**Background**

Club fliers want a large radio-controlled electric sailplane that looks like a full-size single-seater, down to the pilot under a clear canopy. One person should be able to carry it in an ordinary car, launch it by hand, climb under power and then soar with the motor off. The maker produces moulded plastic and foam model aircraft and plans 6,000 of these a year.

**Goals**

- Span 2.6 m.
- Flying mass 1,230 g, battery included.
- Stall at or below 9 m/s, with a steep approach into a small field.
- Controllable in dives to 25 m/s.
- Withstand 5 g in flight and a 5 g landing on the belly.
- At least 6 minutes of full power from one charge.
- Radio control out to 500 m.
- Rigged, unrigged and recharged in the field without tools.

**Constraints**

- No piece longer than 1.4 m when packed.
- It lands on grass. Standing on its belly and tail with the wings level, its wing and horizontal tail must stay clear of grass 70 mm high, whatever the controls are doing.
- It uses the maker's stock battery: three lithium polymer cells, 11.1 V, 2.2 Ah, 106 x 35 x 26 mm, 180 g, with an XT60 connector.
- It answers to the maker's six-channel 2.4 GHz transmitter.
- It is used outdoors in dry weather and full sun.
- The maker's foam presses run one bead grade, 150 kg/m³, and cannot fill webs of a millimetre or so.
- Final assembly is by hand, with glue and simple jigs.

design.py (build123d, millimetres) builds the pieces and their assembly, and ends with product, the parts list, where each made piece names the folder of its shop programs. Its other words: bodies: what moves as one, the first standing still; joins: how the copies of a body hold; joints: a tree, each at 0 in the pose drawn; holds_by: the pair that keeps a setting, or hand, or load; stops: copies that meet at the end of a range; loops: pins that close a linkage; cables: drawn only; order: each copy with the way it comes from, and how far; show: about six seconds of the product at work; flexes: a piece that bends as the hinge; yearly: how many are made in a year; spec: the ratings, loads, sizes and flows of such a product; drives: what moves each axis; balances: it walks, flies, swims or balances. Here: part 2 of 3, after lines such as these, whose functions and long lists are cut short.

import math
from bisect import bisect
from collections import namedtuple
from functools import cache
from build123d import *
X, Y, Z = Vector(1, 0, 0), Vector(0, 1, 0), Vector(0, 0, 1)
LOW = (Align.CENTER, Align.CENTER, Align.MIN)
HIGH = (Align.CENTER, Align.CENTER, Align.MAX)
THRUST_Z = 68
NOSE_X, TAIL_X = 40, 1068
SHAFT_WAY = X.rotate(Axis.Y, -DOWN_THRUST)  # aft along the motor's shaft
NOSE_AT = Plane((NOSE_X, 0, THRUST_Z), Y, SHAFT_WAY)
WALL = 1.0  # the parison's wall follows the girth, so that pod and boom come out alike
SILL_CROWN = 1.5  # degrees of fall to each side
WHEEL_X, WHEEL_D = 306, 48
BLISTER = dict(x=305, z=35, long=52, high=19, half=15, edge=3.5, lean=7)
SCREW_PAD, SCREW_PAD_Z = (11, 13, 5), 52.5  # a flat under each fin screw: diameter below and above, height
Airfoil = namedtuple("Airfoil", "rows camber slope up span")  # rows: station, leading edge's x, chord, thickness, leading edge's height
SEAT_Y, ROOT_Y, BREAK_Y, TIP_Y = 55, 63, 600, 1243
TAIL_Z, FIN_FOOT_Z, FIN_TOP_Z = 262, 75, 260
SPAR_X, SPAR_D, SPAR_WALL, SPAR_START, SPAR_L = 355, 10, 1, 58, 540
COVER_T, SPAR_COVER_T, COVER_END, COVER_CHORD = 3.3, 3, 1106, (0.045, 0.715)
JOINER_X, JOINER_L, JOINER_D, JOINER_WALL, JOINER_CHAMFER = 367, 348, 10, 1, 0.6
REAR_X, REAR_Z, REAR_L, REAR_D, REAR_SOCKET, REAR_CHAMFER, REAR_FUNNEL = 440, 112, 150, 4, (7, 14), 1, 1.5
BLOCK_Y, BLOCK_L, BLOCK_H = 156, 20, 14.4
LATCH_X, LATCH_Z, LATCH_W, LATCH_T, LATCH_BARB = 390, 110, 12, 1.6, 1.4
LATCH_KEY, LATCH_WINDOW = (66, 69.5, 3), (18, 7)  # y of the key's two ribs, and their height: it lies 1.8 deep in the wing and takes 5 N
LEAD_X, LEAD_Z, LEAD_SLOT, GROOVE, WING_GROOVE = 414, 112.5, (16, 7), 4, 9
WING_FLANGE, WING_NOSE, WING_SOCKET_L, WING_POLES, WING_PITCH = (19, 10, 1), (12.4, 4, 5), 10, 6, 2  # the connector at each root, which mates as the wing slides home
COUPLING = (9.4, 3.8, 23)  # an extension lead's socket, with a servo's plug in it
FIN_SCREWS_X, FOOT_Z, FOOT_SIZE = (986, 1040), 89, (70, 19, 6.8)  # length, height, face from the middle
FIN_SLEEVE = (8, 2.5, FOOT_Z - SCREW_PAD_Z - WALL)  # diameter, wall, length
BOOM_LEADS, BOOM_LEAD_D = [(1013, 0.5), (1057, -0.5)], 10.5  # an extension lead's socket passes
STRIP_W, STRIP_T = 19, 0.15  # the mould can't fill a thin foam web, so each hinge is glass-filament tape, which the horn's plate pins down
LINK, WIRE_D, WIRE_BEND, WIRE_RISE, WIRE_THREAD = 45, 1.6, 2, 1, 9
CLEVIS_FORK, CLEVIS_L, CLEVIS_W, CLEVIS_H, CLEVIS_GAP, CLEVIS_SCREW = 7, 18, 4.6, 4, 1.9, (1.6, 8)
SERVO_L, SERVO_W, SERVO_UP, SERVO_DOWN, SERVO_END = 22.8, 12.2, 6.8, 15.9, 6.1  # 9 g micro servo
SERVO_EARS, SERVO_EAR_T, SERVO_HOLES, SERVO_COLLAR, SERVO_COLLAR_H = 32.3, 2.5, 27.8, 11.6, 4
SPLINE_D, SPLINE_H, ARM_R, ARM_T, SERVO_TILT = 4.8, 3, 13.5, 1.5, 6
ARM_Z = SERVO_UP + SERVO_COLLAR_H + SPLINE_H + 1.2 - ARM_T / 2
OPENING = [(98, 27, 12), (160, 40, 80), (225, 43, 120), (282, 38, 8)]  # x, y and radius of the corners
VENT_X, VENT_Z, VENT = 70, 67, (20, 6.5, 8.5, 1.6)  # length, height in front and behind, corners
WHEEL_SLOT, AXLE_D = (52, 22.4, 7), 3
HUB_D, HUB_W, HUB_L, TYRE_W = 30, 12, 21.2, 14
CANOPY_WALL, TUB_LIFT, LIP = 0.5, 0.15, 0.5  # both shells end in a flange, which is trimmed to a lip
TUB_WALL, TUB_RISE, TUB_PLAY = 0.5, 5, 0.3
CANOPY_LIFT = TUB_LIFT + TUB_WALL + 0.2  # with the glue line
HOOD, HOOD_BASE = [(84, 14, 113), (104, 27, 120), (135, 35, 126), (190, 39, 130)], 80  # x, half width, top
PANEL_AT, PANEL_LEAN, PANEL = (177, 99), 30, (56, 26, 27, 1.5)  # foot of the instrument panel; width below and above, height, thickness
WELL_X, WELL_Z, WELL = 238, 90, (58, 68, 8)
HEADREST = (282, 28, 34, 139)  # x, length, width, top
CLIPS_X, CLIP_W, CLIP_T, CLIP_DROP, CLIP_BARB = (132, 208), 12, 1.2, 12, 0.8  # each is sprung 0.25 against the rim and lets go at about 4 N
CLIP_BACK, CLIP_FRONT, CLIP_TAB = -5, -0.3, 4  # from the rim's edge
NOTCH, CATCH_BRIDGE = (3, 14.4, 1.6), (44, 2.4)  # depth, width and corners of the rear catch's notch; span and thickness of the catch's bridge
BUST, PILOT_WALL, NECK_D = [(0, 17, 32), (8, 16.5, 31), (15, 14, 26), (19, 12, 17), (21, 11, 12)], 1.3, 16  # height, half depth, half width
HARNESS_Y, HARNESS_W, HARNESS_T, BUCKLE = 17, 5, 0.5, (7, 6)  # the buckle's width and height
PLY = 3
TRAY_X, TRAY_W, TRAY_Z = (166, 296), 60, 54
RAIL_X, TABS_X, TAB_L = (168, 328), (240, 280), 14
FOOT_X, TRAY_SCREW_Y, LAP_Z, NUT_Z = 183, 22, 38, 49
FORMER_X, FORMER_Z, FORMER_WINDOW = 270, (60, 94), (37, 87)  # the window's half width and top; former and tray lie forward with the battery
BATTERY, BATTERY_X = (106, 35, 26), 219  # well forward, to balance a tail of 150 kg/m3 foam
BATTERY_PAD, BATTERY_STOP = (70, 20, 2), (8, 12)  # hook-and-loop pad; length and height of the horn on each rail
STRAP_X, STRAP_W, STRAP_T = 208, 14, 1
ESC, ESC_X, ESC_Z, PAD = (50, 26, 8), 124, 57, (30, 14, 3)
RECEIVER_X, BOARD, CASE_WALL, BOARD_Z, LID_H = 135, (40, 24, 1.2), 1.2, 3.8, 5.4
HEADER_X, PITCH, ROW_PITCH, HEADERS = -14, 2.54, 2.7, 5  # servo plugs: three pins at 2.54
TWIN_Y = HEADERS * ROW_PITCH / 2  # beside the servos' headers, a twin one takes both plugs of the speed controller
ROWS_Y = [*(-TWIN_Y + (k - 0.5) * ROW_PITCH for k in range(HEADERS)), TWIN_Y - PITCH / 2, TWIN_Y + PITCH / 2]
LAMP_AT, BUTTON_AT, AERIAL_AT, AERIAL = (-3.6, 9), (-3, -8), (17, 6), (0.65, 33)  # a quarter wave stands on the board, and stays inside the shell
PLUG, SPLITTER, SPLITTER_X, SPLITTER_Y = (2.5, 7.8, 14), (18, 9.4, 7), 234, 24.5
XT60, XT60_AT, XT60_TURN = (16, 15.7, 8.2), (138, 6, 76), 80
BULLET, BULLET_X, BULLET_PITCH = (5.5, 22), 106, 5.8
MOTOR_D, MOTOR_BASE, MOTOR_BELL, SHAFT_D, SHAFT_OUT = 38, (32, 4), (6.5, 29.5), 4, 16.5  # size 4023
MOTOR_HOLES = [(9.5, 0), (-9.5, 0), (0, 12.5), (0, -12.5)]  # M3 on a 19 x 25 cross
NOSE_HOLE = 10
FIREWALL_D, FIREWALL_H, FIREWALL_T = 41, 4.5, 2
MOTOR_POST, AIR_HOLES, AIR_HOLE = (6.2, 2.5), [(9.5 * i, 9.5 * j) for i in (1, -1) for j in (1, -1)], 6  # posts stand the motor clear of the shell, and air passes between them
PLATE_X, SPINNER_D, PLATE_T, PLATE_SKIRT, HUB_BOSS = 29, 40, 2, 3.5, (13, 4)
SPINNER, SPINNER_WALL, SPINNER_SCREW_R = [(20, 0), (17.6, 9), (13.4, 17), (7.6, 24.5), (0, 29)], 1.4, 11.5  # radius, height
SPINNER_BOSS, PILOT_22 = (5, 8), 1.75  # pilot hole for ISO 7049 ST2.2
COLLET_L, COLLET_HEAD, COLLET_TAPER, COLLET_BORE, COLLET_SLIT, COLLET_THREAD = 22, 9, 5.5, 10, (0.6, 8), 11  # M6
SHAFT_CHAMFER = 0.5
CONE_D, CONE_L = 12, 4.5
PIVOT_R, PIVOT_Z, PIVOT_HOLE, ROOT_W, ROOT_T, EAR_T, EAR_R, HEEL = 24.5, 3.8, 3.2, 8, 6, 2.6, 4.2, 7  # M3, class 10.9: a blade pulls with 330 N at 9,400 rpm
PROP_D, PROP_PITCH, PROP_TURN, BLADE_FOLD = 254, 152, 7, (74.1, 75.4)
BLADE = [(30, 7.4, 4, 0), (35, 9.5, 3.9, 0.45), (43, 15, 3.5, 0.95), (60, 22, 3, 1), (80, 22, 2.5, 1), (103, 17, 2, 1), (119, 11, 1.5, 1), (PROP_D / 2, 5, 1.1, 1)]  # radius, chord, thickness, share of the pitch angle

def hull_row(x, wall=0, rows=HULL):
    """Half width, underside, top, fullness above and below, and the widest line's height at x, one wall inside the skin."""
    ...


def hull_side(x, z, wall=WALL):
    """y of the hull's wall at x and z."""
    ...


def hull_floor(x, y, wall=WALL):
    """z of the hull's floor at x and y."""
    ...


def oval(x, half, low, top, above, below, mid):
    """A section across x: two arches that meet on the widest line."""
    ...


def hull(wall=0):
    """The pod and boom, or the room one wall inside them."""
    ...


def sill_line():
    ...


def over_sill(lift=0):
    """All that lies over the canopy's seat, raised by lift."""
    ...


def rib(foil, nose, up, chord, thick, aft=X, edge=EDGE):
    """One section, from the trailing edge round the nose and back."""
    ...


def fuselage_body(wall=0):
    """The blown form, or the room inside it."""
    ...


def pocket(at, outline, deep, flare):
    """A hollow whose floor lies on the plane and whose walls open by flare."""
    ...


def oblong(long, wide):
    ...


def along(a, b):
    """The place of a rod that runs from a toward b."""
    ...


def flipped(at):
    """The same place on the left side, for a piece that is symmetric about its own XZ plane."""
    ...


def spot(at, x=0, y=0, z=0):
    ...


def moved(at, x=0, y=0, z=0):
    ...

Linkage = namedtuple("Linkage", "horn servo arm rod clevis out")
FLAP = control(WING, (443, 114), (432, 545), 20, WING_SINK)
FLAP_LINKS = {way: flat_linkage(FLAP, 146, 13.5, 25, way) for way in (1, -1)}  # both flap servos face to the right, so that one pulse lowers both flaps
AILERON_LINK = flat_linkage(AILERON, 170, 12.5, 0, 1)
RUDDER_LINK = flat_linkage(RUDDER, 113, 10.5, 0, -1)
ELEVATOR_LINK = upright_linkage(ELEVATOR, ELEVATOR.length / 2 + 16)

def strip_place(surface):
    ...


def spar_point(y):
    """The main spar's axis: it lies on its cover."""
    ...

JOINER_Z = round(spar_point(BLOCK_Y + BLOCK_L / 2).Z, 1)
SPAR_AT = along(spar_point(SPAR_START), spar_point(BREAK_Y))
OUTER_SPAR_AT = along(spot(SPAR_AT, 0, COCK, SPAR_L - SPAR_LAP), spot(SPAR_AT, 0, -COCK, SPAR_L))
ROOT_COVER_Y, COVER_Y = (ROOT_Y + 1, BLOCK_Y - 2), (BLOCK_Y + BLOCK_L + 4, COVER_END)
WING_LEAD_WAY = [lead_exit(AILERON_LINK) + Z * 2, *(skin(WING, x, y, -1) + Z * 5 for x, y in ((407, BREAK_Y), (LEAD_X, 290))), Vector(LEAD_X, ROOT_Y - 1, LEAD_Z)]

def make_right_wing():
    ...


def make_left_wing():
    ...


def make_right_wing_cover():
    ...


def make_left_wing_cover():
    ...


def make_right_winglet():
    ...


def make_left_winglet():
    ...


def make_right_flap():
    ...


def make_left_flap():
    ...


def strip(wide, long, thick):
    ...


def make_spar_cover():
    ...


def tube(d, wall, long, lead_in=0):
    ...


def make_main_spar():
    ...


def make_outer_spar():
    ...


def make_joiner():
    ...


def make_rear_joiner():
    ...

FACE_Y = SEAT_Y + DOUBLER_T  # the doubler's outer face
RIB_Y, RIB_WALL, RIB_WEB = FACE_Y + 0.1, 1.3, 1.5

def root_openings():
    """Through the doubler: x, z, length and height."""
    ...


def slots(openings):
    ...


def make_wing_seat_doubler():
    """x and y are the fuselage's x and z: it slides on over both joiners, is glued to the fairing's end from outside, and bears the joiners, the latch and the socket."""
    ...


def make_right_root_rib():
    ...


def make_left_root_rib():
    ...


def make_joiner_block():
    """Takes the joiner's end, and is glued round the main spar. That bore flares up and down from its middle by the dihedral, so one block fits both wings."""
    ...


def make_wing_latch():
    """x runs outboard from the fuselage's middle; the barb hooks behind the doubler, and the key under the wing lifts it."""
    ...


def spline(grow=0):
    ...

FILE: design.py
def make_servo_arm():
    low, top = SERVO_UP + SERVO_COLLAR_H + 0.5, ARM_Z + ARM_T / 2
    with BuildPart() as arm:
        with Locations((0, 0, low)):
            Cylinder(3.6, top - low, align=LOW)
        with BuildSketch(Plane.XY.offset(top - ARM_T)):
            Polygon((0, -2.8), (ARM_R, -2.1), (ARM_R, 2.1), (0, 2.8), align=None)
            with Locations((ARM_R, 0)):
                Circle(2.1)
            with Locations(*[(ARM_R - 3 * k, 0) for k in range(3)]):
                Circle(WIRE_D / 2 + 0.1, mode=Mode.SUBTRACT)
        extrude(amount=ARM_T)
        with BuildSketch(Plane.XY.offset(low)):
            add(spline(0.02))
        extrude(amount=SPLINE_H - 0.5, mode=Mode.SUBTRACT)
        with Locations((0, 0, top)):
            Cylinder(1.8, 0.9, align=LOW)  # its screw
            for turn in (0, 90):
                with Locations(Location((0, 0, 0.9), (0, 0, turn))):
                    Box(2.4, 0.5, 1.2, mode=Mode.SUBTRACT)
    return arm.part


# ---------------------------------------------------------------- fuselage, canopy and cockpit
def opening_corners():
    return OPENING + [(x, -y, r) for x, y, r in OPENING[::-1]]


def rounded_outline(corners):
    """A face through corners (x, y, radius)."""
    with BuildSketch() as outline:
        Polygon(*[(x, y) for x, y, _ in corners], align=None)
        for x, y, r in corners:
            if r:
                fillet(outline.vertices().sort_by_distance((x, y, 0))[0], r)
    return outline.sketch


def fuselage_holes():
    """Drilled in a jig: mouth, direction, diameter and depth."""
    joiner, rear = root_openings()[:2]
    return ([(spot(NOSE_AT, y, z), SHAFT_WAY, d, 3) for places, d in ((MOTOR_HOLES, MOTOR_POST[0] + 0.3), (AIR_HOLES, AIR_HOLE)) for y, z in places]
            + [((x, way * SEAT_Y, z), Y * -way, d, 5) for x, z, d, _ in (joiner, rear) for way in (1, -1)]
            + [((WHEEL_X, way * BLISTER["half"], WHEEL_D / 2), Y * -way, AXLE_D + 0.2, 3) for way in (1, -1)]
            + [hole for x in FIN_SCREWS_X for hole in (((x, 0, SCREW_PAD_Z), Z, 3.2, 4), ((x, 0, FIN_FOOT_Z), -Z, FIN_SLEEVE[0] + 0.1, 4))]
            + [((x, y, FIN_FOOT_Z), -Z, BOOM_LEAD_D, 6) for x, y in BOOM_LEADS])


def vent_corners():
    long, front, back, r = VENT
    return [(VENT_X + i * long / 2, VENT_Z + j * (front if i < 0 else back) / 2, r) for i, j in ((-1, -1), (1, -1), (1, 1), (-1, 1))]


def seat_windows():
    """Through the fairing's end, for the latch's barb and the wing's socket."""
    return [(LATCH_X, LATCH_Z + LATCH_T / 2, *LATCH_WINDOW), root_openings()[3]]


OPENING_FLOOR, WHEEL_SLOT_TOP = 85, 36


def make_fuselage():
    with BuildPart() as shell:
        add(fuselage_body())
        add(fuselage_body(WALL), mode=Mode.SUBTRACT)
        with BuildSketch(Plane.XY.offset(OPENING_FLOOR)):
            add(rounded_outline(opening_corners()))
            with Locations((OPENING[-1][0], 0)):
                RectangleRounded(2 * NOTCH[0], *NOTCH[1:])
        extrude(amount=40, mode=Mode.SUBTRACT)
        with BuildSketch():
            with Locations((WHEEL_X, 0)):
                RectangleRounded(*WHEEL_SLOT)
        extrude(amount=WHEEL_SLOT_TOP, mode=Mode.SUBTRACT)
        with BuildSketch(Plane.XZ):
            add(rounded_outline(vent_corners()))
            add(slots(seat_windows()))
        extrude(amount=SEAT_Y + 1, both=True, mode=Mode.SUBTRACT)
        for mouth, way, d, deep in [*fuselage_holes(), (NOSE_AT.origin, SHAFT_WAY, NOSE_HOLE, 3)]:
            with Locations(Plane(Vector(mouth) - way, z_dir=way).location):
                Cylinder(d / 2, deep + 1, align=LOW, mode=Mode.SUBTRACT)
    return shell.part


@cache
def hatch_outline():
    """The plan of the lip, from where the seat leaves the pod's back to where it meets it again."""
    line, ends = sill_line(), []
    seat = lambda t: line @ t + (line % t).cross(Y) * CANOPY_LIFT
    for inside, outside in ((0.5, 0), (0.5, 1)):
        for _ in range(24):
            t = (inside + outside) / 2
            inside, outside = (t, outside) if seat(t).Z < hull_row(seat(t).X, -LIP)[2] else (inside, t)
        ends.append(inside)
    side = []
    for k in range(1, 20):
        p, y = seat(ends[0] + (ends[1] - ends[0]) * (1 - math.cos(k * math.pi / 20)) / 2), 0
        for _ in range(8):
            y = hull_side(p.X, p.Z - y * math.tan(math.radians(SILL_CROWN)), -LIP)
        side.append(Vector(p.X, y))
    points = [X * (seat(ends[0]).X - 0.1), *side, X * (seat(ends[1]).X + 0.2), *(Vector(p.X, -p.Y) for p in side[::-1])]
    return Edge.make_spline(points, periodic=True, parameters=list(range(41)))


def under_flange(lift):
    with BuildPart() as bed:
        with BuildSketch(Plane.XY.offset(THRUST_Z)):
            add(Face(Wire([hatch_outline()])))
        extrude(amount=100, dir=Z)
        add(over_sill(lift), mode=Mode.SUBTRACT)
    return bed.part


def make_canopy():
    with BuildPart() as canopy:
        add(hull())
        add(under_flange(CANOPY_LIFT + CANOPY_WALL))
        add(over_sill(CANOPY_LIFT), mode=Mode.INTERSECT)
        add(hull(CANOPY_WALL), mode=Mode.SUBTRACT)
    return canopy.part


PANEL_PLANE = Plane((PANEL_AT[0], 0, PANEL_AT[1]), Y, X.rotate(Axis.Y, -PANEL_LEAN))


def hood(wall):
    with BuildPart() as coaming:
        add(Solid.make_loft([oval(x, half - wall, HOOD_BASE - 4, top - wall, 2.3, 2, HOOD_BASE) for x, half, top in HOOD]))
        split(bisect_by=PANEL_PLANE.offset(-wall), keep=Keep.BOTTOM)
    return coaming.part


def well(wall):
    with BuildPart() as seat:
        with BuildSketch(Plane((WELL_X, 0, WELL_Z - wall))):
            RectangleRounded(WELL[0] + 1.7 * wall, WELL[1] + 1.7 * wall, WELL[2] + wall)
        extrude(amount=30, taper=-6)
    return seat.part


def headrest(wall):
    x, long, wide, top = HEADREST
    with BuildPart() as cushion:
        with BuildSketch(Plane((x + 3, 0, top - 38))):
            RectangleRounded(long - 2 * wall, wide - 2 * wall, 9 - wall)
        extrude(amount=38 - wall, taper=7)
        fillet(cushion.edges().group_by(Axis.Z)[-1], 3 - wall)
    return cushion.part


@cache
def tub_body(wall=0):
    """The cockpit's moulded face as a solid, or the form one wall under it."""
    with BuildPart() as form:
        add(hull(CANOPY_WALL + TUB_PLAY + wall))
        add(over_sill(TUB_RISE - wall), mode=Mode.SUBTRACT)
        add(hood(wall))
        add(headrest(wall))
        add(well(wall), mode=Mode.SUBTRACT)
    return form.part


def make_cockpit_tub():
    with BuildPart() as keep:
        add(over_sill(TUB_LIFT))
        add(well(3))
    with BuildPart() as tub:
        add(under_flange(TUB_LIFT + TUB_WALL))
        add(well(1.5), mode=Mode.SUBTRACT)
        add(tub_body())
        add(keep.part, mode=Mode.INTERSECT)
        add(tub_body(TUB_WALL), mode=Mode.SUBTRACT)
    return tub.part


def make_instrument_panel():
    below, above, high, thick = PANEL
    with BuildPart() as board:
        with BuildSketch():
            add(rounded_outline([(-below / 2, 0, 2), (below / 2, 0, 2), (above / 2, high, 6), (-above / 2, high, 6)]))
        extrude(amount=thick)
        with BuildSketch(Plane.XY.offset(thick)):
            for x, y, r in ((0, 9, 6), (-8, 20.5, 3.6), (0, 22, 2.6), (8, 20.5, 3.6), (13, 9, 3.6)):  # dials
                with Locations((x, y)):
                    Circle(r)
                    Circle(r - 1, mode=Mode.SUBTRACT)
            with Locations((-11, 8), (-16, 8)):  # trim levers
                SlotOverall(11, 2, rotation=90)
        extrude(amount=0.8)
    return board.part


def bust(wall):
    rows = [(z - wall * (z / BUST[-1][0]) ** 4 - (wall and not z), a - wall, b - wall * (1 + z / 30)) for z, a, b in BUST]
    return Solid.make_loft([Wire([Edge.make_ellipse(b, a, Plane((0, 0, z), Y, Z))]) for z, a, b in rows])


def make_pilot_body():
    top = BUST[-1][0]
    with BuildPart() as harness:
        with GridLocations(0, 2 * HARNESS_Y, 1, 2):
            Box(4 * BUST[0][1], HARNESS_W, 2 * top, align=LOW)
            with Locations((-BUST[0][1], 0, 0)):
                Box(BUST[0][1], *BUCKLE, align=LOW)
        add(bust(-HARNESS_T), mode=Mode.INTERSECT)
    with BuildPart() as body:
        add(bust(0))
        add(harness.part)
        with Locations((0, 0, top)):
            Cone(NECK_D / 2 + 2.4, NECK_D / 2 + 1.4, 2.5, align=LOW)  # collar
        add(bust(PILOT_WALL), mode=Mode.SUBTRACT)
        with Locations((0, 0, top - 5)):
            Cone(NECK_D / 2 + 0.17, NECK_D / 2 + 0.02, 10, align=LOW, mode=Mode.SUBTRACT)
    return body.part


def spheroid(centre, axis, long, round_, wall):
    at = Plane(centre, x_dir=axis, z_dir=axis.cross(Vector(0.3, 0.5, 0.8)))
    with BuildPart() as egg:
        with BuildSketch(at):
            Ellipse(long - wall, round_ - wall)
            split(bisect_by=Plane.XZ)
        revolve(axis=Axis(centre, axis))
    return egg.part


HEAD_WALL, NECK_L = 0.8, 4


def head_body(wall=0):
    """He looks toward -x; the neck's foot lies NECK_L under the origin."""
    with BuildPart() as head:
        add(spheroid((-1, 0, 20), Z, 18, 15, wall))  # face
        add(spheroid((2, 0, 25), X.rotate(Axis.Y, 25), 20, 16.5, wall))  # hair
        add(spheroid((-15, 0, 16), Z.rotate(Axis.Y, 20), 5, 3, wall))  # nose
        add(spheroid((-12.5, 0, 21.5), Y, 14, 4.4, wall))  # sunglasses
        with Locations((0, 0, -NECK_L - wall)):
            Cylinder(NECK_D / 2 - wall, 16, align=LOW)
    return head.part


def make_pilot_head():
    with BuildPart() as head:
        add(head_body())
        add(head_body(HEAD_WALL), mode=Mode.SUBTRACT)
    return head.part


def hairpin(rim, top):
    """A spring's corners, from the top of its fixed leg round to it again: x runs outward from the rim's edge, y up from the canopy's seat, and the barb's ramp bears under the rim."""
    back, front, low = CLIP_BACK, CLIP_FRONT, -CLIP_DROP
    return [(back, top, 0), (back, low, 2.2), (front, low, 2.2), (front, -6, 0), (CLIP_BARB, -rim - 0.9, 0), (front, -rim + 0.9, 0), (front, 0.3, 0), (front - CLIP_T, 0.3, 0),
            (front - CLIP_T, low + CLIP_T, 0.8), (back + CLIP_T, low + CLIP_T, 0.8), (back + CLIP_T, top, 0)]


CLIP_TOP = TUB_RISE - TUB_WALL - 0.1  # the glue line under the tub


def make_canopy_clip():
    with BuildPart() as clip:
        with BuildSketch():
            add(rounded_outline([*hairpin(WALL, CLIP_TOP)[:-1], (CLIP_BACK + CLIP_T, CLIP_TOP - CLIP_T, 0.5), (CLIP_TAB, CLIP_TOP - CLIP_T, 0), (CLIP_TAB, CLIP_TOP, 0)]))
        extrude(amount=CLIP_W / 2, taper=0.6)
        mirror(about=Plane.XY)
    return clip.part


def on_sill(x):
    """The seat's middle line at x, and its heading."""
    line = sill_line()
    t = min((k / 2000 for k in range(2001)), key=lambda t: abs((line @ t).X - x))
    return Vector(x, 0, (line @ t).Z), line % t


CATCH_POINT, CATCH_RISE = on_sill(OPENING[-1][0] + NOTCH[0])


def make_canopy_catch():
    """Hangs plumb in the notch of the rear rim, which centres the canopy; its bridge spans the headrest and follows the tub's slope and crown."""
    span, thick = CATCH_BRIDGE
    level = lambda x, lift: (lift + x * CATCH_RISE.Z) / CATCH_RISE.X
    with BuildPart() as catch:
        with BuildSketch():
            add(rounded_outline(hairpin(level(0, WALL), level(CLIP_BACK, CLIP_TOP - 0.8))))
        extrude(amount=CLIP_W / 2, taper=0.6)
        with BuildSketch():
            Polygon(*[(x, level(x, lift)) for x, lift in ((CLIP_BACK - 0.5, CLIP_TOP - thick), (CLIP_TAB, CLIP_TOP - thick), (CLIP_TAB, CLIP_TOP), (CLIP_BACK - 0.5, CLIP_TOP))], align=None)
        extrude(amount=span / 2, taper=SILL_CROWN)
        mirror(about=Plane.XY)
    return catch.part


def clip_place(x, way):
    """On the opening's edge at x, square to the canopy's seat."""
    (xa, ya, _), (xb, yb, _) = next((a, b) for a, b in zip(OPENING, OPENING[1:]) if a[0] < x < b[0])
    y, (point, heading) = ya + (yb - ya) * (x - xa) / (xb - xa), on_sill(x)
    up = heading.cross(Y).rotate(Axis.X, -way * SILL_CROWN)
    out = Vector(ya - yb, way * (xb - xa), 0)
    out = (out - up * out.dot(up)).normalized()
    return Plane(Vector(x, way * y, point.Z - y * math.tan(math.radians(SILL_CROWN))), out, out.cross(up))


# ---------------------------------------------------------------- plywood and wheel
RAIL_Y = BLISTER["half"] - WALL - PLY  # inner face
SLOT = PLY + 0.15


def make_tray():
    with BuildPart() as tray:
        with BuildSketch():
            half = TRAY_W / 2
            add(rounded_outline([(TRAY_X[0], -half, 3), (TRAY_X[1], -half, 3), (TRAY_X[1], half, 3), (TRAY_X[0], half, 3)]))
            for way in (1, -1):
                with Locations(*[(x, way * (RAIL_Y + PLY / 2)) for x in TABS_X]):
                    Rectangle(TAB_L + 0.2, SLOT, mode=Mode.SUBTRACT)
                with Locations((STRAP_X, way * (BATTERY[1] / 2 + 1.5)), (STRAP_X - 2, way * (half - 5))):  # for this pack, and for a wider one
                    Rectangle(STRAP_W + 4, 3, mode=Mode.SUBTRACT)
                with Locations((FOOT_X, way * TRAY_SCREW_Y)):
                    Circle(1.2, mode=Mode.SUBTRACT)
                with Locations((TABS_X[1] - 6, way * TRAY_SCREW_Y)):
                    SlotOverall(32, 8, mode=Mode.SUBTRACT)
            with Locations((TABS_X[1], 0)):  # lightening hole
                SlotOverall(24, 15, mode=Mode.SUBTRACT)
        extrude(amount=PLY)
    return tray.part


def make_rail():
    """x and y are the fuselage's x and z: it stands on the belly and carries the wheel's axle, and its horn stops the battery."""
    axle, lobe = WHEEL_D / 2, 3.8
    steps = [RAIL_X[0] + (RAIL_X[1] - RAIL_X[0]) * k / 6 for k in range(7)]
    belly = [(x, hull_floor(x, RAIL_Y + PLY) + 0.1) for x in steps]
    with BuildPart() as rail:
        with BuildSketch():
            with BuildLine():
                for k in (0, 2, 4):
                    ThreePointArc(*belly[k:k + 3])
                Polyline(belly[-1], (RAIL_X[1], TRAY_Z), (RAIL_X[0], TRAY_Z), belly[0])
            make_face()
            add(rounded_outline([(WHEEL_X - 22, axle + 6, 0), (WHEEL_X - 9, axle - lobe, 4), (WHEEL_X + 6, axle - lobe, 4), (WHEEL_X + 22, axle + 10, 0)]))
            stop, top = TRAY_X[0] - BATTERY_STOP[0], TRAY_Z + PLY + BATTERY_PAD[2] + BATTERY_STOP[1]
            add(rounded_outline([(RAIL_X[0], LAP_Z + 2, 0), (RAIL_X[0], TRAY_Z, 0), (TRAY_X[0], TRAY_Z, 0), (TRAY_X[0], top, 3), (stop, top, 3), (stop, NUT_Z + 1, 5)]))
            with Locations(*[(x, TRAY_Z) for x in TABS_X]):
                Rectangle(TAB_L, 2 * PLY)
            with Locations((FOOT_X, TRAY_Z)):
                Rectangle(SLOT, 2 * (TRAY_Z - LAP_Z), mode=Mode.SUBTRACT)
            with Locations((STRAP_X, TRAY_Z)):
                Rectangle(STRAP_W + 4, 6, mode=Mode.SUBTRACT)
            with Locations((WHEEL_X, axle)):
                Circle(AXLE_D / 2 + 0.1, mode=Mode.SUBTRACT)
            with Locations(*[(STRAP_X + 32 * k, LAP_Z - 2) for k in range(3)]):  # lightening holes
                SlotOverall(26, 18, mode=Mode.SUBTRACT)
            with Locations((WHEEL_X + 2, LAP_Z + 4)):
                SlotOverall(24, 12, mode=Mode.SUBTRACT)
        extrude(amount=PLY)
    return rail.part


def make_tray_foot():
    """x and y are the fuselage's y and z: it crosses both rails and traps the tray's nuts."""
    half = TRAY_W / 2
    belly = [(y, hull_floor(FOOT_X - PLY / 2, y) + 0.1) for y in (half * (k / 3 - 1) for k in range(7))]
    with BuildPart() as foot:
        with BuildSketch():
            with BuildLine():
                for k in (0, 2, 4):
                    ThreePointArc(*belly[k:k + 3])
                Polyline(belly[-1], (half, TRAY_Z), (-half, TRAY_Z), belly[0])
            make_face()
            for way in (1, -1):
                with Locations((way * (RAIL_Y + PLY / 2), 0)):
                    Rectangle(SLOT, 2 * LAP_Z, mode=Mode.SUBTRACT)
                with Locations((way * TRAY_SCREW_Y, TRAY_Z)):
                    Rectangle(2.4, 18, mode=Mode.SUBTRACT)
                with Locations((way * TRAY_SCREW_Y, NUT_Z + 0.7)):
                    Rectangle(4.1, 1.8, mode=Mode.SUBTRACT)
            with Locations((0, LAP_Z - 2)):
                SlotOverall(22, 12, rotation=90, mode=Mode.SUBTRACT)
        extrude(amount=PLY)
    return foot.part


def make_former():
    """x and y are the fuselage's y and z: an arch from wall to wall, over the battery."""
    low, top = FORMER_Z
    side = [(hull_side(FORMER_X + PLY, z) - 0.15, z) for z in (low + (top - low) * k / 4 for k in range(5))]
    with BuildPart() as former:
        with BuildSketch():
            with BuildLine():
                for k in (0, 2):
                    ThreePointArc(*side[k:k + 3])
                Polyline(side[-1], (0, top), (0, low), side[0])
            make_face()
            mirror(about=Plane.YZ)
            with Locations((0, low)):
                RectangleRounded(2 * FORMER_WINDOW[0], 2 * (FORMER_WINDOW[1] - low), 4, mode=Mode.SUBTRACT)
        extrude(amount=PLY)
    return former.part


def make_wheel_hub():
    with BuildPart() as hub:
        with BuildSketch(Plane.XZ):
            bore, rim, side = AXLE_D / 2 + 0.06, HUB_D / 2, HUB_W / 2
            Polygon((bore, 0), (rim, 0), (rim - 0.1, side), (rim - 1.3, side), (rim - 1.4, 0.6), (3.5, 0.6), (3.2, HUB_L / 2), (bore + 0.11, HUB_L / 2), align=None)
        revolve(axis=Axis.Z)
        with BuildSketch():
            with PolarLocations((rim + 2) / 2, 8):
                Rectangle(rim - 3.4, 1.1)
        extrude(amount=side - 1.5, taper=1)
        mirror(about=Plane.XY)
    return hub.part


def make_tyre():
    with BuildPart() as tyre:
        with BuildSketch(Plane.XZ):
            add(rounded_outline([(HUB_D / 2, -TYRE_W / 2, 1), (WHEEL_D / 2, -TYRE_W / 2, 6), (WHEEL_D / 2, TYRE_W / 2, 6), (HUB_D / 2, TYRE_W / 2, 1)]))
        revolve(axis=Axis.Z)
    return tyre.part


# ---------------------------------------------------------------- motor and propeller
def make_firewall():
    """The ring between spinner and nose. The motor's screws lie in its dish; its posts pass through the shell, so no ABS lies in their clamp or touches the motor."""
    with BuildPart() as firewall:
        Cone(FIREWALL_D / 2, FIREWALL_D / 2 - 0.4, FIREWALL_H, align=LOW)
        with Locations((0, 0, FIREWALL_T)):
            Cone(FIREWALL_D / 2 - 2.6, FIREWALL_D / 2 - 2.2, FIREWALL_H - FIREWALL_T, align=LOW, mode=Mode.SUBTRACT)
        with Locations(*MOTOR_HOLES):
            Cone(MOTOR_POST[0] / 2 - 0.05, MOTOR_POST[0] / 2, MOTOR_POST[1], align=HIGH)
            with Locations((0, 0, -MOTOR_POST[1])):
                Cone(1.65, 1.7, MOTOR_POST[1] + FIREWALL_T, align=LOW, mode=Mode.SUBTRACT)
        Hole(NOSE_HOLE / 2)
        with Locations(*AIR_HOLES):
            Hole(AIR_HOLE / 2)
    return firewall.part


BEARING_684 = (4, 9, 4)
BEARINGS_Z = (0.9, 21)


def make_motor_base():
    """The mounting face lies on z = 0; the bell is toward +z and the shaft comes out toward -z."""
    with BuildPart() as base:
        with BuildSketch():
            Circle(MOTOR_BASE[0] / 2)
            with PolarLocations(MOTOR_BASE[0] / 2, 4, 45):
                Circle(5, mode=Mode.SUBTRACT)
            with Locations(*MOTOR_HOLES):
                Circle(1.5, mode=Mode.SUBTRACT)
        extrude(amount=MOTOR_BASE[1])
        Cylinder(5.5, BEARINGS_Z[1] + BEARING_684[2], align=LOW)  # bearing tube
        Hole(3.6)
        Cylinder(BEARING_684[1] / 2, BEARINGS_Z[0] + BEARING_684[2], align=LOW, mode=Mode.SUBTRACT)
        with Locations((0, 0, BEARINGS_Z[1])):
            Cylinder(BEARING_684[1] / 2, BEARING_684[2], align=LOW, mode=Mode.SUBTRACT)
    return base.part


def make_motor_windings():
    with BuildPart() as stator:
        with Locations((0, 0, sum(MOTOR_BELL) / 2 - 1.5)):
            Cylinder(15.5, 12)  # the teeth's tips
            Cylinder(14, 18)  # the coils
            Hole(5.5)
            with PolarLocations(13, 12):
                Box(9, 1.2, 20, mode=Mode.SUBTRACT)
    return stator.part


def make_motor_bell():
    low, top = MOTOR_BELL
    with BuildPart() as bell:
        with Locations((0, 0, low)):
            Cylinder(MOTOR_D / 2, top - low, align=LOW)
            chamfer(bell.edges().group_by(Axis.Z)[-1], 1)
            Cylinder(15.8, top - low - 2.5, align=LOW, mode=Mode.SUBTRACT)  # inside the magnets
        with PolarLocations(10.5, 6):
            Hole(3.5)
        with Locations((0, 0, -SHAFT_OUT)):
            Cylinder(SHAFT_D / 2, SHAFT_OUT + top + 2, align=LOW)
        chamfer(bell.edges().group_by(Axis.Z)[0], SHAFT_CHAMFER)
        with Locations((0, 0, BEARINGS_Z[1] + BEARING_684[2])):
            Cylinder(2.8, 3, align=LOW)  # shoulder on the rear bearing
        with Locations((0, 0, BEARINGS_Z[0])):
            Cylinder(2.8, 0.6, align=HIGH)  # clip under the front bearing
    return bell.part


def make_motor_bearing():
    return tube(BEARING_684[1], (BEARING_684[1] - BEARING_684[0]) / 2 - 0.02, BEARING_684[2])


def make_collet():
    """Its head stands on z = 0 and its M6 thread points to +z. The shaft's end seats on the bore's floor, which sets the spinner's gap."""
    with BuildPart() as collet:
        with BuildSketch(Plane.XZ):
            Polygon((0, 0), (COLLET_HEAD / 2, 0), (3, COLLET_TAPER), (3, COLLET_L - 0.7), (2.3, COLLET_L), (0, COLLET_L), align=None)
        revolve(axis=Axis.Z)
        Cylinder(SHAFT_D / 2, COLLET_BORE, align=LOW, mode=Mode.SUBTRACT)
        Box(2 * COLLET_HEAD, COLLET_SLIT[0], 2 * COLLET_SLIT[1], mode=Mode.SUBTRACT)
        Box(COLLET_SLIT[0], 2 * COLLET_HEAD, 2 * COLLET_SLIT[1], mode=Mode.SUBTRACT)
    return collet.part


CONE_SEAT = 0.5  # from the collet's head to the cone
CONE_BORE = 6.5


def cone_radius(z):
    return COLLET_HEAD / 2 - (COLLET_HEAD / 2 - 3) * (z + CONE_SEAT) / COLLET_TAPER


def make_drive_cone():
    """Closes the collet, and drives the backplate by its front face."""
    land = (cone_radius(0) - CONE_BORE / 2) * COLLET_TAPER / (COLLET_HEAD / 2 - 3)
    with BuildPart() as cone:
        with BuildSketch(Plane.XZ):
            Polygon((cone_radius(0), 0), (CONE_D / 2 - 0.4, 0), (CONE_D / 2, 0.4), (CONE_D / 2, CONE_L), (CONE_BORE / 2, CONE_L), (CONE_BORE / 2, land), align=None)
        revolve(axis=Axis.Z)
    return cone.part


FORK_GAP = ROOT_W + 0.3
FORK_W = FORK_GAP + 2 * EAR_T


def make_backplate():
    """Its front face is z = 0; a fork for each blade lies along x."""
    r, tall, reach = SPINNER_D / 2, PIVOT_Z + EAR_R, PIVOT_R + EAR_R
    with BuildPart() as plate:
        with BuildSketch(Plane.XZ):
            skirt = -PLATE_T - PLATE_SKIRT
            Polygon((3.1, -PLATE_T), (r - 1.7, -PLATE_T), (r - 1.5, skirt), (r - 0.1, skirt), (r, -PLATE_T), (r, 0), (HUB_BOSS[0] / 2, 0), (HUB_BOSS[0] / 2 - 0.1, HUB_BOSS[1]), (3.1, HUB_BOSS[1]), align=None)
        revolve(axis=Axis.Z)
        with BuildPart() as ear:
            with BuildSketch(Plane.XY.offset(-PLATE_T)):
                with Locations(((reach + 4) / 2, (FORK_GAP + EAR_T) / 2)):
                    Rectangle(reach - 4, EAR_T)
            extrude(amount=tall + PLATE_T, taper=0.6)
            fillet(ear.edges().group_by(Axis.Z)[-1].sort_by(Axis.X)[-1], EAR_R - 0.1)
            with Locations((0, 0, HUB_BOSS[1])):
                Cone(8, 13, tall - HUB_BOSS[1] + 0.1, align=LOW, mode=Mode.SUBTRACT)  # room for the nut's spanner
            mirror(about=Plane.XZ)
            mirror(about=Plane.YZ)
        with GridLocations(2 * (PIVOT_R - HEEL + 0.8), 0, 2, 1):
            Box(2, FORK_GAP + 1, PIVOT_Z - ROOT_T / 2, align=LOW)  # the open blade's heel stops here
        with GridLocations(0, 2 * SPINNER_SCREW_R, 1, 2):
            Cone(SPINNER_BOSS[0] / 2 + 0.1, SPINNER_BOSS[0] / 2, SPINNER_BOSS[1], align=LOW)
            with Locations((0, 0, -PLATE_T)):
                Cone(PILOT_22 / 2 - 0.1, PILOT_22 / 2, PLATE_T + SPINNER_BOSS[1], align=LOW, mode=Mode.SUBTRACT)
        with Locations(*[Location((way * PIVOT_R, 0, PIVOT_Z), (90, 0, 0)) for way in (1, -1)]):
            Cylinder(PIVOT_HOLE / 2, 2 * FORK_W, mode=Mode.SUBTRACT)
    return plate.part


def spinner_body(wall=0):
    with BuildPart() as cone:
        with BuildSketch(Plane.XZ):
            with BuildLine():
                points = [(max(r - wall * (1 + z / 50), 0), z - wall * (z / SPINNER[-1][1]) ** 4) for r, z in SPINNER]
                Spline(*points, tangents=[(-0.17, 1), (-1, 0)], tangent_scalars=(1, 0.7))
                Polyline(points[-1], (0, 0), points[0])
            make_face()
        revolve(axis=Axis.Z)
    return cone.part


SPINNER_SEAT = SPINNER_BOSS[1] + 1.5  # under the screws' heads
SPINNER_NOTCH = (FORK_W + 0.6, 10)


def spinner_wells():
    with BuildPart() as wells:
        with Locations(*[(0, way * SPINNER_SCREW_R, SPINNER_SEAT) for way in (1, -1)]):
            Cone(2.3, 2.5, 16, align=LOW)
            Cylinder(1.2, 1.5, align=HIGH)
    return wells.part


def spinner_notches():
    return pocket(Plane((0, 0, SPINNER_NOTCH[1]), X, -Z), oblong(SPINNER_D + 2, SPINNER_NOTCH[0]), SPINNER_NOTCH[1], 1)


def make_spinner():
    with BuildPart() as sleeves:
        with Locations(*[(0, way * SPINNER_SCREW_R, SPINNER_BOSS[1]) for way in (1, -1)]):
            Cone(3.4, 3.7, 16, align=LOW)
        with BuildSketch(Plane.XY.offset(SPINNER_BOSS[1])):
            with GridLocations(0, 2 * SPINNER_SCREW_R + 10, 1, 2):
                Rectangle(4, 10)
        extrude(amount=16, taper=-1)
    with BuildPart() as room:
        add(spinner_body(SPINNER_WALL))
        add(sleeves.part, mode=Mode.SUBTRACT)
    with BuildPart() as spinner:
        add(spinner_body())
        for hollow in (room.part, spinner_notches(), spinner_wells()):
            add(hollow, mode=Mode.SUBTRACT)
    return spinner.part


BLADE_FOIL = Airfoil(None, 0.03, 0, None, None)


def blade_ribs():
    """Leading edge, the way to the trailing edge, the cambered side, chord and thickness. x is the radius, z is forward, and the blade leads with +y: a right-hand propeller."""
    rows = []
    for r, chord, thick, share in BLADE:
        pitch = share * math.degrees(math.atan(PROP_PITCH / (2 * math.pi * r)))
        aft = -Y.rotate(Axis.X, pitch)
        rows.append((X * (r - PIVOT_R) - aft * chord * (0.5 - 0.1 * share), aft, Z.rotate(Axis.X, pitch), chord, thick))
    return rows


def blade_body():
    with BuildPart() as blade:
        with BuildSketch(Plane.XZ):
            with Locations((0.5, 0)):
                RectangleRounded(2 * HEEL + 1, ROOT_T, 0.8)
        extrude(amount=ROOT_W / 2, both=True)
        add(Solid.make_loft([rib(BLADE_FOIL, nose, up, chord, thick, aft, 0.6) for nose, aft, up, chord, thick in blade_ribs()]))
    return blade.part


def make_blade():
    """About its pivot, which lies along y."""
    with BuildPart() as blade:
        add(blade_body())
        with Locations(Rotation(90, 0, 0)):
            Cylinder(PIVOT_HOLE / 2, 2 * ROOT_W, mode=Mode.SUBTRACT)
    return blade.part


# ---------------------------------------------------------------- electrics
def brick(long, wide, high, edge):
    """Lies along x and stands on z = 0, with its long edges rounded."""
    with BuildPart() as block:
        Box(long, wide, high, align=LOW)
        fillet(block.edges().filter_by(Axis.X), edge)
    return block.part


def make_battery():
    return brick(*BATTERY, 3)


def make_battery_pad():
    return strip(*BATTERY_PAD)


def make_strap():
    """Round the battery, its pad and the tray; the battery stands on z = 0."""
    under = BATTERY_PAD[2] + PLY
    with BuildPart() as strap:
        with BuildSketch(Plane.YZ):
            with Locations((0, (BATTERY[2] - under) / 2)):
                RectangleRounded(BATTERY[1] + 2 * STRAP_T, BATTERY[2] + under + 2 * STRAP_T, 1.2)
                Rectangle(BATTERY[1], BATTERY[2] + under, mode=Mode.SUBTRACT)
            with Locations((2, BATTERY[2] + 1.5 * STRAP_T)):
                Rectangle(BATTERY[1] - 8, STRAP_T)  # the lap that holds
        extrude(amount=STRAP_W / 2, both=True)
    return strap.part


def make_speed_controller():
    with BuildPart() as sleeve:
        add(brick(*ESC, 3))
        with Locations((ESC[0] / 2 - 7, 0, ESC[2] - 2)):
            Cylinder(4, ESC[1] - 6, rotation=(90, 0, 0))  # the capacitor, under the sleeve
    return sleeve.part


def make_heat_sink():
    with BuildPart() as sink:
        Box(26, 15, 1, align=LOW)
        with GridLocations(0, 2, 1, 8):
            Box(26, 1, 3, align=LOW)
    return sink.part


def make_tape_pad():
    return strip(*PAD)


def make_receiver_board():
    with BuildPart() as board:
        with BuildSketch():
            add(rounded_outline(board_corners()))
            with Locations(*[(HEADER_X, y) for y in ROWS_Y]):
                with GridLocations(PITCH, 0, 3, 1):
                    Circle(0.5, mode=Mode.SUBTRACT)
            with Locations(AERIAL_AT):
                Circle(0.35, mode=Mode.SUBTRACT)
        extrude(amount=BOARD[2])
    return board.part


def board_corners():
    return [(x, y, 1) for x, y in oblong(*BOARD[:2])]

CASE = (BOARD[0] + 0.4 + 2 * CASE_WALL, BOARD[1] + 0.4 + 2 * CASE_WALL, BOARD_Z + BOARD[2])
LEDGE = 1.1  # how far the board's corners are gripped


def case_half(high, grip):
    """An open tray whose rim is z = 0, with a post in each corner that ends grip under the rim."""
    with BuildPart() as half:
        with BuildSketch():
            RectangleRounded(*CASE[:2], 2.4)
        extrude(amount=-high, taper=1)
        with BuildPart(mode=Mode.SUBTRACT):
            with BuildSketch():
                RectangleRounded(CASE[0] - 2 * CASE_WALL, CASE[1] - 2 * CASE_WALL, 1.2)
            extrude(amount=CASE_WALL - high, taper=1)
            with BuildSketch(Plane.XY.offset(-grip)):
                with GridLocations(BOARD[0] - 8, BOARD[1], 2, 2):
                    Rectangle(1.2, 2 * LEDGE)
            extrude(amount=-high, taper=-1, mode=Mode.SUBTRACT)
    return half.part


def make_receiver_base():
    return case_half(CASE[2], BOARD[2])


def lid_openings():
    """Through the lid's top, in its own coordinates: over the headers, the lamp and the bind button, and for the aerial."""
    with BuildPart() as openings:
        with BuildSketch(Plane.XY.offset(-LID_H)):
            with Locations((HEADER_X, 0)):
                RectangleRounded(PLUG[1] + 0.6, len(ROWS_Y) * ROW_PITCH + 0.6, 0.3)
            for (x, y), d in ((LAMP_AT, 2), (BUTTON_AT, 4.5), (AERIAL_AT, 2)):
                with Locations((x, -y)):
                    Circle(d / 2)
        extrude(amount=CASE_WALL)
    return openings.part


def make_receiver_lid():
    """Lies on its back."""
    with BuildPart() as lid:
        add(case_half(LID_H, 0.05))
        add(lid_openings(), mode=Mode.SUBTRACT)
    return lid.part


def pin_header(rows):
    """Rows of three pins along y; the board's top is z = 0."""
    with BuildPart() as header:
        Box(rows * PITCH, 3 * PITCH, PITCH, align=LOW)
        with Locations((0, 0, -3)):
            with GridLocations(PITCH, PITCH, rows, 3):
                Box(0.64, 0.64, 3 + PITCH + 6, align=LOW)
    return header.part


def make_pin_header():
    return pin_header(1)


def make_twin_header():
    return pin_header(2)


def make_aerial():
    return tube(AERIAL[0], 0, AERIAL[1])


def make_servo_plug():
    """Its mouth is z = 0; two bevelled edges key it."""
    with BuildPart() as plug:
        Box(PLUG[1], PLUG[0], PLUG[2], align=LOW)
        chamfer(plug.edges().filter_by(Axis.Z).group_by(Axis.Y)[0], 0.6)
        with GridLocations(PITCH, 0, 3, 1):
            Box(0.61, 0.61, 6.5, align=LOW, mode=Mode.SUBTRACT)  # sprung contacts
    return plug.part


PLUG_IN = 9  # how deep a plug sits in a Y-lead's socket


def make_y_lead():
    """Two servo sockets, one over the other, with their mouths toward +x."""
    with BuildPart() as socket:
        Box(*SPLITTER, align=LOW)
        with Locations(*[(SPLITTER[0] / 2, 0, z) for z in socket_heights()]):
            Box(2 * PLUG_IN, PLUG[1] - 0.03, PLUG[0], mode=Mode.SUBTRACT)
    return socket.part


def socket_heights():
    return [SPLITTER[2] / 2 + way * (PLUG[0] + 0.6) / 2 for way in (-1, 1)]


def make_coupling():
    """Lies along z; the servo's plug sticks out at -z."""
    wide, high, long = COUPLING
    with BuildPart() as pair:
        Box(PLUG[1], PLUG[0], long)
        with Locations((0, 0, long / 2)):
            Box(wide, high, long - PLUG[2] + PLUG_IN, align=HIGH)
    return pair.part


def wing_nose(play):
    """Two cut corners key it."""
    w, h = WING_NOSE[0] / 2 + play, WING_NOSE[1] / 2 + play
    return [(-w, -h), (w - 1, -h), (w, 1 - h), (w, h - 1), (w - 1, h), (-w, h)]


def make_wing_socket():
    """The doubler's outer face is z = 0, and the wing lies toward +z."""
    with BuildPart() as socket:
        for size, reach in ((WING_FLANGE[:2], WING_FLANGE[2]), ([side - 0.2 for side in LEAD_SLOT], -WING_SOCKET_L)):
            with BuildSketch():
                SlotOverall(*size)
            extrude(amount=reach)
        floor = -WING_NOSE[2] - 0.5
        with BuildSketch(Plane.XY.offset(floor)):
            Polygon(*wing_nose(0.3), align=None)
        extrude(amount=WING_SOCKET_L, mode=Mode.SUBTRACT)
        with BuildSketch(Plane.XY.offset(0.2)):  # funnel
            Polygon(*wing_nose(0.3), align=None)
        extrude(amount=WING_FLANGE[2], taper=-45, mode=Mode.SUBTRACT)
        with Locations((0, 0, floor)):
            with GridLocations(WING_PITCH, 0, WING_POLES, 1):
                Box(0.5, 0.5, WING_NOSE[2] - 0.5, align=LOW)
    return socket.part


def make_wing_plug():
    """In the socket's coordinates; its flange lies on the root rib's web."""
    face, back = WING_FLANGE[2] + 0.5, ROOT_Y - FACE_Y
    with BuildPart() as plug:
        for size, reach in ((WING_FLANGE[:2], back - RIB_WEB), ([side - 0.2 for side in LEAD_SLOT], back)):
            with BuildSketch(Plane.XY.offset(face)):
                SlotOverall(*size)
            extrude(amount=reach - face)
        with BuildSketch(Plane.XY.offset(face)):
            Polygon(*wing_nose(0), align=None)
        extrude(amount=-face - WING_NOSE[2])
        chamfer(plug.edges().group_by(Axis.Z)[0], 0.4)
        with Locations((0, 0, -WING_NOSE[2])):
            with GridLocations(WING_PITCH, 0, WING_POLES, 1):
                Box(0.5, 0.5, WING_NOSE[2], align=LOW, mode=Mode.SUBTRACT)  # floating, sprung contacts
    return plug.part


def xt60_outline(inset):
    w, h = XT60[1] / 2 - inset, XT60[2] / 2 - inset
    return [(-w, -h), (w - 2.5, -h), (w, -h + 2.5), (w, h - 2.5), (w - 2.5, h), (-w, h)]


def make_xt60_socket():
    """The battery's half: its shoulder is z = 0 and its nose points to +z."""
    with BuildPart() as socket:
        for inset, reach in ((0, -XT60[0] / 2), (1, XT60[0] / 2 - 0.5)):
            with BuildSketch():
                Polygon(*xt60_outline(inset), align=None)
            extrude(amount=reach)
    return socket.part


def make_xt60_plug():
    with BuildPart() as plug:
        for inset, reach, mode in ((0, XT60[0], Mode.ADD), (1.015, XT60[0] / 2, Mode.SUBTRACT)):
            with BuildSketch():
                Polygon(*xt60_outline(inset), align=None)
            extrude(amount=reach, mode=mode)
    return plug.part


def make_balance_plug():
    with BuildPart() as plug:
        Box(8, 12.4, 4.2)
        with Locations((0, 0, 2.1)):
            with GridLocations(0, 7.5, 1, 2):
                Box(8, 1, 0.8, align=LOW)  # keys
    return plug.part


def make_bullet():
    return tube(BULLET[0], 0, BULLET[1])


# ---------------------------------------------------------------- standard parts
def screw(d, long, head, high, point=0):
    """Its head bears on z = 0 and its shank points to -z."""
    with BuildPart() as part:
        with BuildSketch(Plane.XZ):
            tip = [(0.1 * d, -long), (d / 2, point - long)] if point else [(0.38 * d, -long), (d / 2, 0.12 * d - long)]
            add(rounded_outline([(0, -long, 0), *[(*p, 0) for p in tip], (d / 2, 0, 0), (head / 2, 0, 0), (head / 2, high, 0.7 * high), (0, high, 0)]))
        revolve(axis=Axis.Z)
        with Locations(*[Location((0, 0, high), (0, 0, turn)) for turn in (0, 90)]):
            Box(0.55 * head, 0.12 * head, high, mode=Mode.SUBTRACT)
    return part.part


def nut(d, flats, high, collar=0):
    with BuildPart() as part:
        with BuildSketch():
            RegularPolygon(flats / 2, 6, major_radius=False)
        extrude(amount=high)
        if collar:
            Cylinder(flats / 2 - 0.15, high + collar, align=LOW)
        Hole(d / 2)
    return part.part


def button_screw(long):
    """ISO 7380 M3."""
    with BuildPart() as part:
        Cylinder(1.5, long, align=HIGH)
        Cylinder(2.85, 1.65, align=LOW)
        fillet(part.edges().group_by(Axis.Z)[-1], 1.4)
        with BuildSketch(Plane.XY.offset(0.6)):
            RegularPolygon(1, 6, major_radius=False)
        extrude(amount=2, mode=Mode.SUBTRACT)
    return part.part


def make_motor_screw():
    return button_screw(8)


def make_axle_screw():
    return screw(3, 35, 5.6, 2.4)


def make_axle_nut():
    return nut(3, 5.5, 2.4, 1.6)


def make_blade_screw():
    return button_screw(18)


def make_tray_screw():
    return screw(2, 10, 4, 1.6)


def make_tray_nut():
    return nut(2, 4, 1.6)


def make_blade_nut():
    return make_axle_nut()


def make_spinner_screw():
    return screw(2.2, 9.5, 4.2, 1.8, 1.76)


def make_fin_screw():
    return screw(2.9, 45, 5.5, 2.4, 2.32)


def make_tail_screw():
    return screw(2.9, 16, 5.5, 2.4, 2.32)


def make_propeller_nut():
    return nut(6, 10, 5.2)


WASHER_T = 1.6


def make_propeller_washer():
    return tube(12, 2.8, WASHER_T)


def make_clevis_screw():
    return screw(*CLEVIS_SCREW, 3, 1.3, 1.28)


# ---------------------------------------------------------------- places
def both(*places):
    """The right side's places, then the left side's."""
    return [*places, *map(flipped, places)]


def taped(surface):
    """A hinge tape's places on both wings; the left one lies the other way up."""
    left = flipped(moved(strip_place(surface), z=STRIP_T))
    return [strip_place(surface), Plane(left.origin, left.x_dir, -left.z_dir)]


def on_groove(y):
    """In the right wing's lead groove at y, heading inboard."""
    a, b = next((a, b) for a, b in zip(WING_LEAD_WAY, WING_LEAD_WAY[1:]) if a.Y >= y > b.Y)
    return along(a + (b - a) * ((y - a.Y) / (b.Y - a.Y)), b)


def mirrored(link):
    return Linkage(*map(flipped, link[:5]), Vector(link.out.X, -link.out.Y, link.out.Z))


def on_shaft(x, turn=0):
    """On the thrust line at x, with z forward and x along a blade."""
    return Plane(spot(NOSE_AT, z=x - NOSE_X), Y.rotate(Axis((0, 0, 0), SHAFT_WAY), PROP_TURN + turn), -SHAFT_WAY)


def across(x, y, z):
    return Plane((x, y, z), X, Y)


def wall_place(x, z):
    """On the right wall, with z into the cabin and x aft."""
    aft, up = (Vector(dx, hull_side(x + dx, z + dz) - hull_side(x - dx, z - dz), dz) + Vector(dx, 0, dz) for dx, dz in ((5, 0), (0, 5)))
    return Plane((x, hull_side(x, z) - 0.25, z), aft, aft.cross(up))


CONTROLS = ["right flap", "right aileron", "left flap", "left aileron", "rudder", "elevator"]
LINKS = [FLAP_LINKS[1], AILERON_LINK, mirrored(FLAP_LINKS[-1]), mirrored(AILERON_LINK), RUDDER_LINK, ELEVATOR_LINK]
MOTOR_AT = moved(NOSE_AT, z=MOTOR_POST[1])
FIREWALL_AT = Plane(NOSE_AT.origin, Y, -SHAFT_WAY)
PLATE_AT = on_shaft(PLATE_X)
CONE_X = PLATE_X + PLATE_T + CONE_L
BLADES_AT = [moved(on_shaft(PLATE_X, turn), PIVOT_R, 0, PIVOT_Z) for turn in (0, 180)]
PIVOTS_AT = [Plane(spot(at, y=FORK_W / 2), at.x_dir, at.y_dir) for at in BLADES_AT]
SPAR_COVER_AT = Plane(spar_point(sum(ROOT_COVER_Y) / 2) + SPAR_AT.y_dir * (SPAR_D / 2 + SPAR_COVER_T), X, -SPAR_AT.y_dir)
TRAY_TOP = TRAY_Z + PLY
BATTERY_Z = TRAY_TOP + BATTERY_PAD[2]
ROOTS_AT = both(across(LEAD_X, FACE_Y, LEAD_Z))
COUPLINGS_AT = [*both(*(Plane(at.origin + Z * 0.3, at.x_dir, at.z_dir) for at in (on_groove(200), on_groove(760)))),
                *(Plane((x, 0, z), Y, -X) for x, z in ((885, 64), (920, 69)))]  # in the order of the controls, each within its servo's own lead of 250
ESC_PAD_AT = wall_place(ESC_X, ESC_Z)
ESC_AT = moved(ESC_PAD_AT, z=PAD[2])
RECEIVER_PAD_AT = Plane((RECEIVER_X, 0, hull_floor(RECEIVER_X, PAD[1] / 4)), Vector(30, 0, hull_floor(RECEIVER_X + 15, 0) - hull_floor(RECEIVER_X - 15, 0)),
                        Vector(hull_floor(RECEIVER_X - 15, 0) - hull_floor(RECEIVER_X + 15, 0), 0, 30))
RECEIVER_AT = moved(RECEIVER_PAD_AT, z=PAD[2] + CASE[2])  # the board's top
HEADERS_AT = [Plane(spot(RECEIVER_AT, HEADER_X, y), RECEIVER_AT.y_dir, RECEIVER_AT.z_dir) for y in (*ROWS_Y[:HEADERS], TWIN_Y)]
CHANNEL = {"left aileron": 0, "rudder": 1, "elevator": 2, "flaps": 3, "right aileron": 4, "throttle": 5, "supply": 6}  # the radio gives the ailerons more up than down
SPLITTER_AT = Plane((SPLITTER_X, SPLITTER_Y, TRAY_TOP))  # pairs the flaps
PLUGS_AT = ([moved(RECEIVER_AT, HEADER_X, y, PITCH) for y in ROWS_Y]
            + [Plane(spot(SPLITTER_AT, SPLITTER[0] / 2 - PLUG_IN, 0, z), Y, X) for z in socket_heights()])
XT60_WAY = X.rotate(Axis.Z, XT60_TURN)
XT60_PLACE = Plane(XT60_AT, Z.cross(XT60_WAY), XT60_WAY)
BALANCE_AT = Plane((TRAY_X[0] - 16, -28, TRAY_TOP - 4))
BULLET_PAD_AT = flipped(wall_place(BULLET_X, ESC_Z))  # keeps the motor's leads off its bell
BULLETS_AT = [Plane(spot(BULLET_PAD_AT, -BULLET[1] / 2, (1 - k) * BULLET_PITCH, PAD[2] + BULLET[0] / 2 - 0.3), BULLET_PAD_AT.z_dir, BULLET_PAD_AT.x_dir) for k in range(3)]
BUST_AT = Plane((WELL_X, 0, WELL_Z))
CLIPS_AT = [clip_place(x, way) for x in CLIPS_X for way in (1, -1)]
CATCH_AT = Plane(CATCH_POINT, X, -Y)
ORIGIN = Location()


def copies(piece, places):
    return [at.location * piece for at in places]


if __name__ == "__main__":
    assembly = Compound(children=[
        ORIGIN * make_fuselage(),  # Fuselage-1
        *copies(make_wing_seat_doubler(), [Plane.XZ.offset(-FACE_Y), Plane.XZ.offset(SEAT_Y)]),  # Wing seat doubler
        Plane.YZ.offset(FORMER_X).location * make_former(),  # Former-1
        *copies(make_rail(), [Plane.XZ.offset(-RAIL_Y - PLY), Plane.XZ.offset(RAIL_Y)]),  # Rail
        Plane.YZ.offset(FOOT_X - PLY / 2).location * make_tray_foot(),  # Tray foot-1
        Location((0, 0, TRAY_Z)) * make_tray(),  # Tray-1
        *copies(make_tray_screw(), both(Plane((FOOT_X, TRAY_SCREW_Y, TRAY_TOP)))),  # Tray screw
        *copies(make_tray_nut(), both(Plane((FOOT_X, TRAY_SCREW_Y, NUT_Z)))),  # Tray nut
        across(WHEEL_X, 0, WHEEL_D / 2).location * make_wheel_hub(),  # Wheel hub-1
        across(WHEEL_X, 0, WHEEL_D / 2).location * make_tyre(),  # Tyre-1
        flipped(across(WHEEL_X, BLISTER["half"], WHEEL_D / 2)).location * make_axle_screw(),  # Axle screw-1
        across(WHEEL_X, BLISTER["half"], WHEEL_D / 2).location * make_axle_nut(),  # Axle nut-1
        FIREWALL_AT.location * make_firewall(),  # Firewall-1
        MOTOR_AT.location * make_motor_base(),  # Motor base-1
        MOTOR_AT.location * make_motor_windings(),  # Motor windings-1
        MOTOR_AT.location * make_motor_bell(),  # Motor bell-1
        *copies(make_motor_bearing(), [moved(MOTOR_AT, z=z) for z in BEARINGS_Z]),  # Motor bearing
        *copies(make_motor_screw(), [moved(FIREWALL_AT, u, v, FIREWALL_T) for u, v in MOTOR_HOLES]),  # Motor screw
        on_shaft(CONE_X + CONE_SEAT).location * make_collet(),  # Collet-1
        on_shaft(CONE_X).location * make_drive_cone(),  # Drive cone-1
        PLATE_AT.location * make_backplate(),  # Backplate-1
        moved(PLATE_AT, z=HUB_BOSS[1]).location * make_propeller_washer(),  # Propeller washer-1
        moved(PLATE_AT, z=HUB_BOSS[1] + WASHER_T).location * make_propeller_nut(),  # Propeller nut-1
        *copies(make_blade(), BLADES_AT),  # Propeller blade
        *copies(make_blade_screw(), PIVOTS_AT),  # Blade screw
        *copies(make_blade_nut(), [Plane(spot(at, z=-FORK_W), at.x_dir, -at.z_dir) for at in PIVOTS_AT]),  # Blade nut
        PLATE_AT.location * make_spinner(),  # Spinner-1
        *copies(make_spinner_screw(), [moved(PLATE_AT, 0, way * SPINNER_SCREW_R, SPINNER_SEAT) for way in (1, -1)]),  # Spinner screw
        *copies(make_tape_pad(), [ESC_PAD_AT, RECEIVER_PAD_AT, BULLET_PAD_AT]),  # Tape pad
        ESC_AT.location * make_speed_controller(),  # Speed controller-1
        moved(ESC_AT, -6, 0, ESC[2]).location * make_heat_sink(),  # Controller heat sink-1
        *copies(make_bullet(), BULLETS_AT),  # Bullet connector
        RECEIVER_AT.location * make_receiver_base(),  # Receiver base-1
        moved(RECEIVER_AT, z=-BOARD[2]).location * make_receiver_board(),  # Receiver board-1
        *copies(make_pin_header(), HEADERS_AT[:HEADERS]),  # Pin header
        HEADERS_AT[HEADERS].location * make_twin_header(),  # Twin header-1
        moved(RECEIVER_AT, *AERIAL_AT, -2).location * make_aerial(),  # Aerial-1
        Plane(RECEIVER_AT.origin, RECEIVER_AT.x_dir, -RECEIVER_AT.z_dir).location * make_receiver_lid(),  # Receiver lid-1
        SPLITTER_AT.location * make_y_lead(),  # Y-lead socket-1
        *copies(make_servo_plug(), PLUGS_AT),  # Servo plug
        *copies(make_wing_socket(), ROOTS_AT),  # Wing socket
        *copies(make_wing_plug(), ROOTS_AT),  # Wing plug
        *copies(make_coupling(), COUPLINGS_AT),  # Extension lead
        Location((BATTERY_X, 0, TRAY_TOP)) * make_battery_pad(),  # Battery pad-1
        Location((BATTERY_X, 0, BATTERY_Z)) * make_battery(),  # Battery-1
        Location((STRAP_X, 0, BATTERY_Z)) * make_strap(),  # Battery strap-1
        XT60_PLACE.location * make_xt60_socket(),  # XT60 socket-1
        XT60_PLACE.location * make_xt60_plug(),  # XT60 plug-1
        BALANCE_AT.location * make_balance_plug(),  # Balance plug-1
        ORIGIN * make_canopy(),  # Canopy-1
        ORIGIN * make_cockpit_tub(),  # Cockpit tub-1
        moved(PANEL_PLANE).location * make_instrument_panel(),  # Instrument panel-1
        BUST_AT.location * make_pilot_body(),  # Pilot body-1
        moved(BUST_AT, z=BUST[-1][0]).location * make_pilot_head(),  # Pilot head-1
        *copies(make_canopy_clip(), CLIPS_AT),  # Canopy clip
        CATCH_AT.location * make_canopy_catch(),  # Canopy catch-1
        across(JOINER_X, -JOINER_L / 2, JOINER_Z).location * make_joiner(),  # Joiner-1
        across(REAR_X, -REAR_L / 2, REAR_Z).location * make_rear_joiner(),  # Rear joiner-1
        ORIGIN * make_right_wing(),  # Right wing-1
        ORIGIN * make_left_wing(),  # Left wing-1
        ORIGIN * make_right_winglet(),  # Right winglet-1
        ORIGIN * make_left_winglet(),  # Left winglet-1
        ORIGIN * make_right_root_rib(),  # Right root rib-1
        ORIGIN * make_left_root_rib(),  # Left root rib-1
        *copies(make_main_spar(), both(SPAR_AT)),  # Main spar
        *copies(make_outer_spar(), both(OUTER_SPAR_AT)),  # Outer spar
        *copies(make_spar_cover(), both(SPAR_COVER_AT)),  # Spar cover
        ORIGIN * make_right_wing_cover(),  # Right wing cover-1
        ORIGIN * make_left_wing_cover(),  # Left wing cover-1
        *copies(make_joiner_block(), both(across(JOINER_X, BLOCK_Y, JOINER_Z))),  # Joiner block
        *copies(make_wing_latch(), both(Plane((LATCH_X, 0, LATCH_Z), Y, Z))),  # Wing latch
        FLAP.at.location * make_right_flap(),  # Right flap-1
        flipped(FLAP.at).location * make_left_flap(),  # Left flap-1
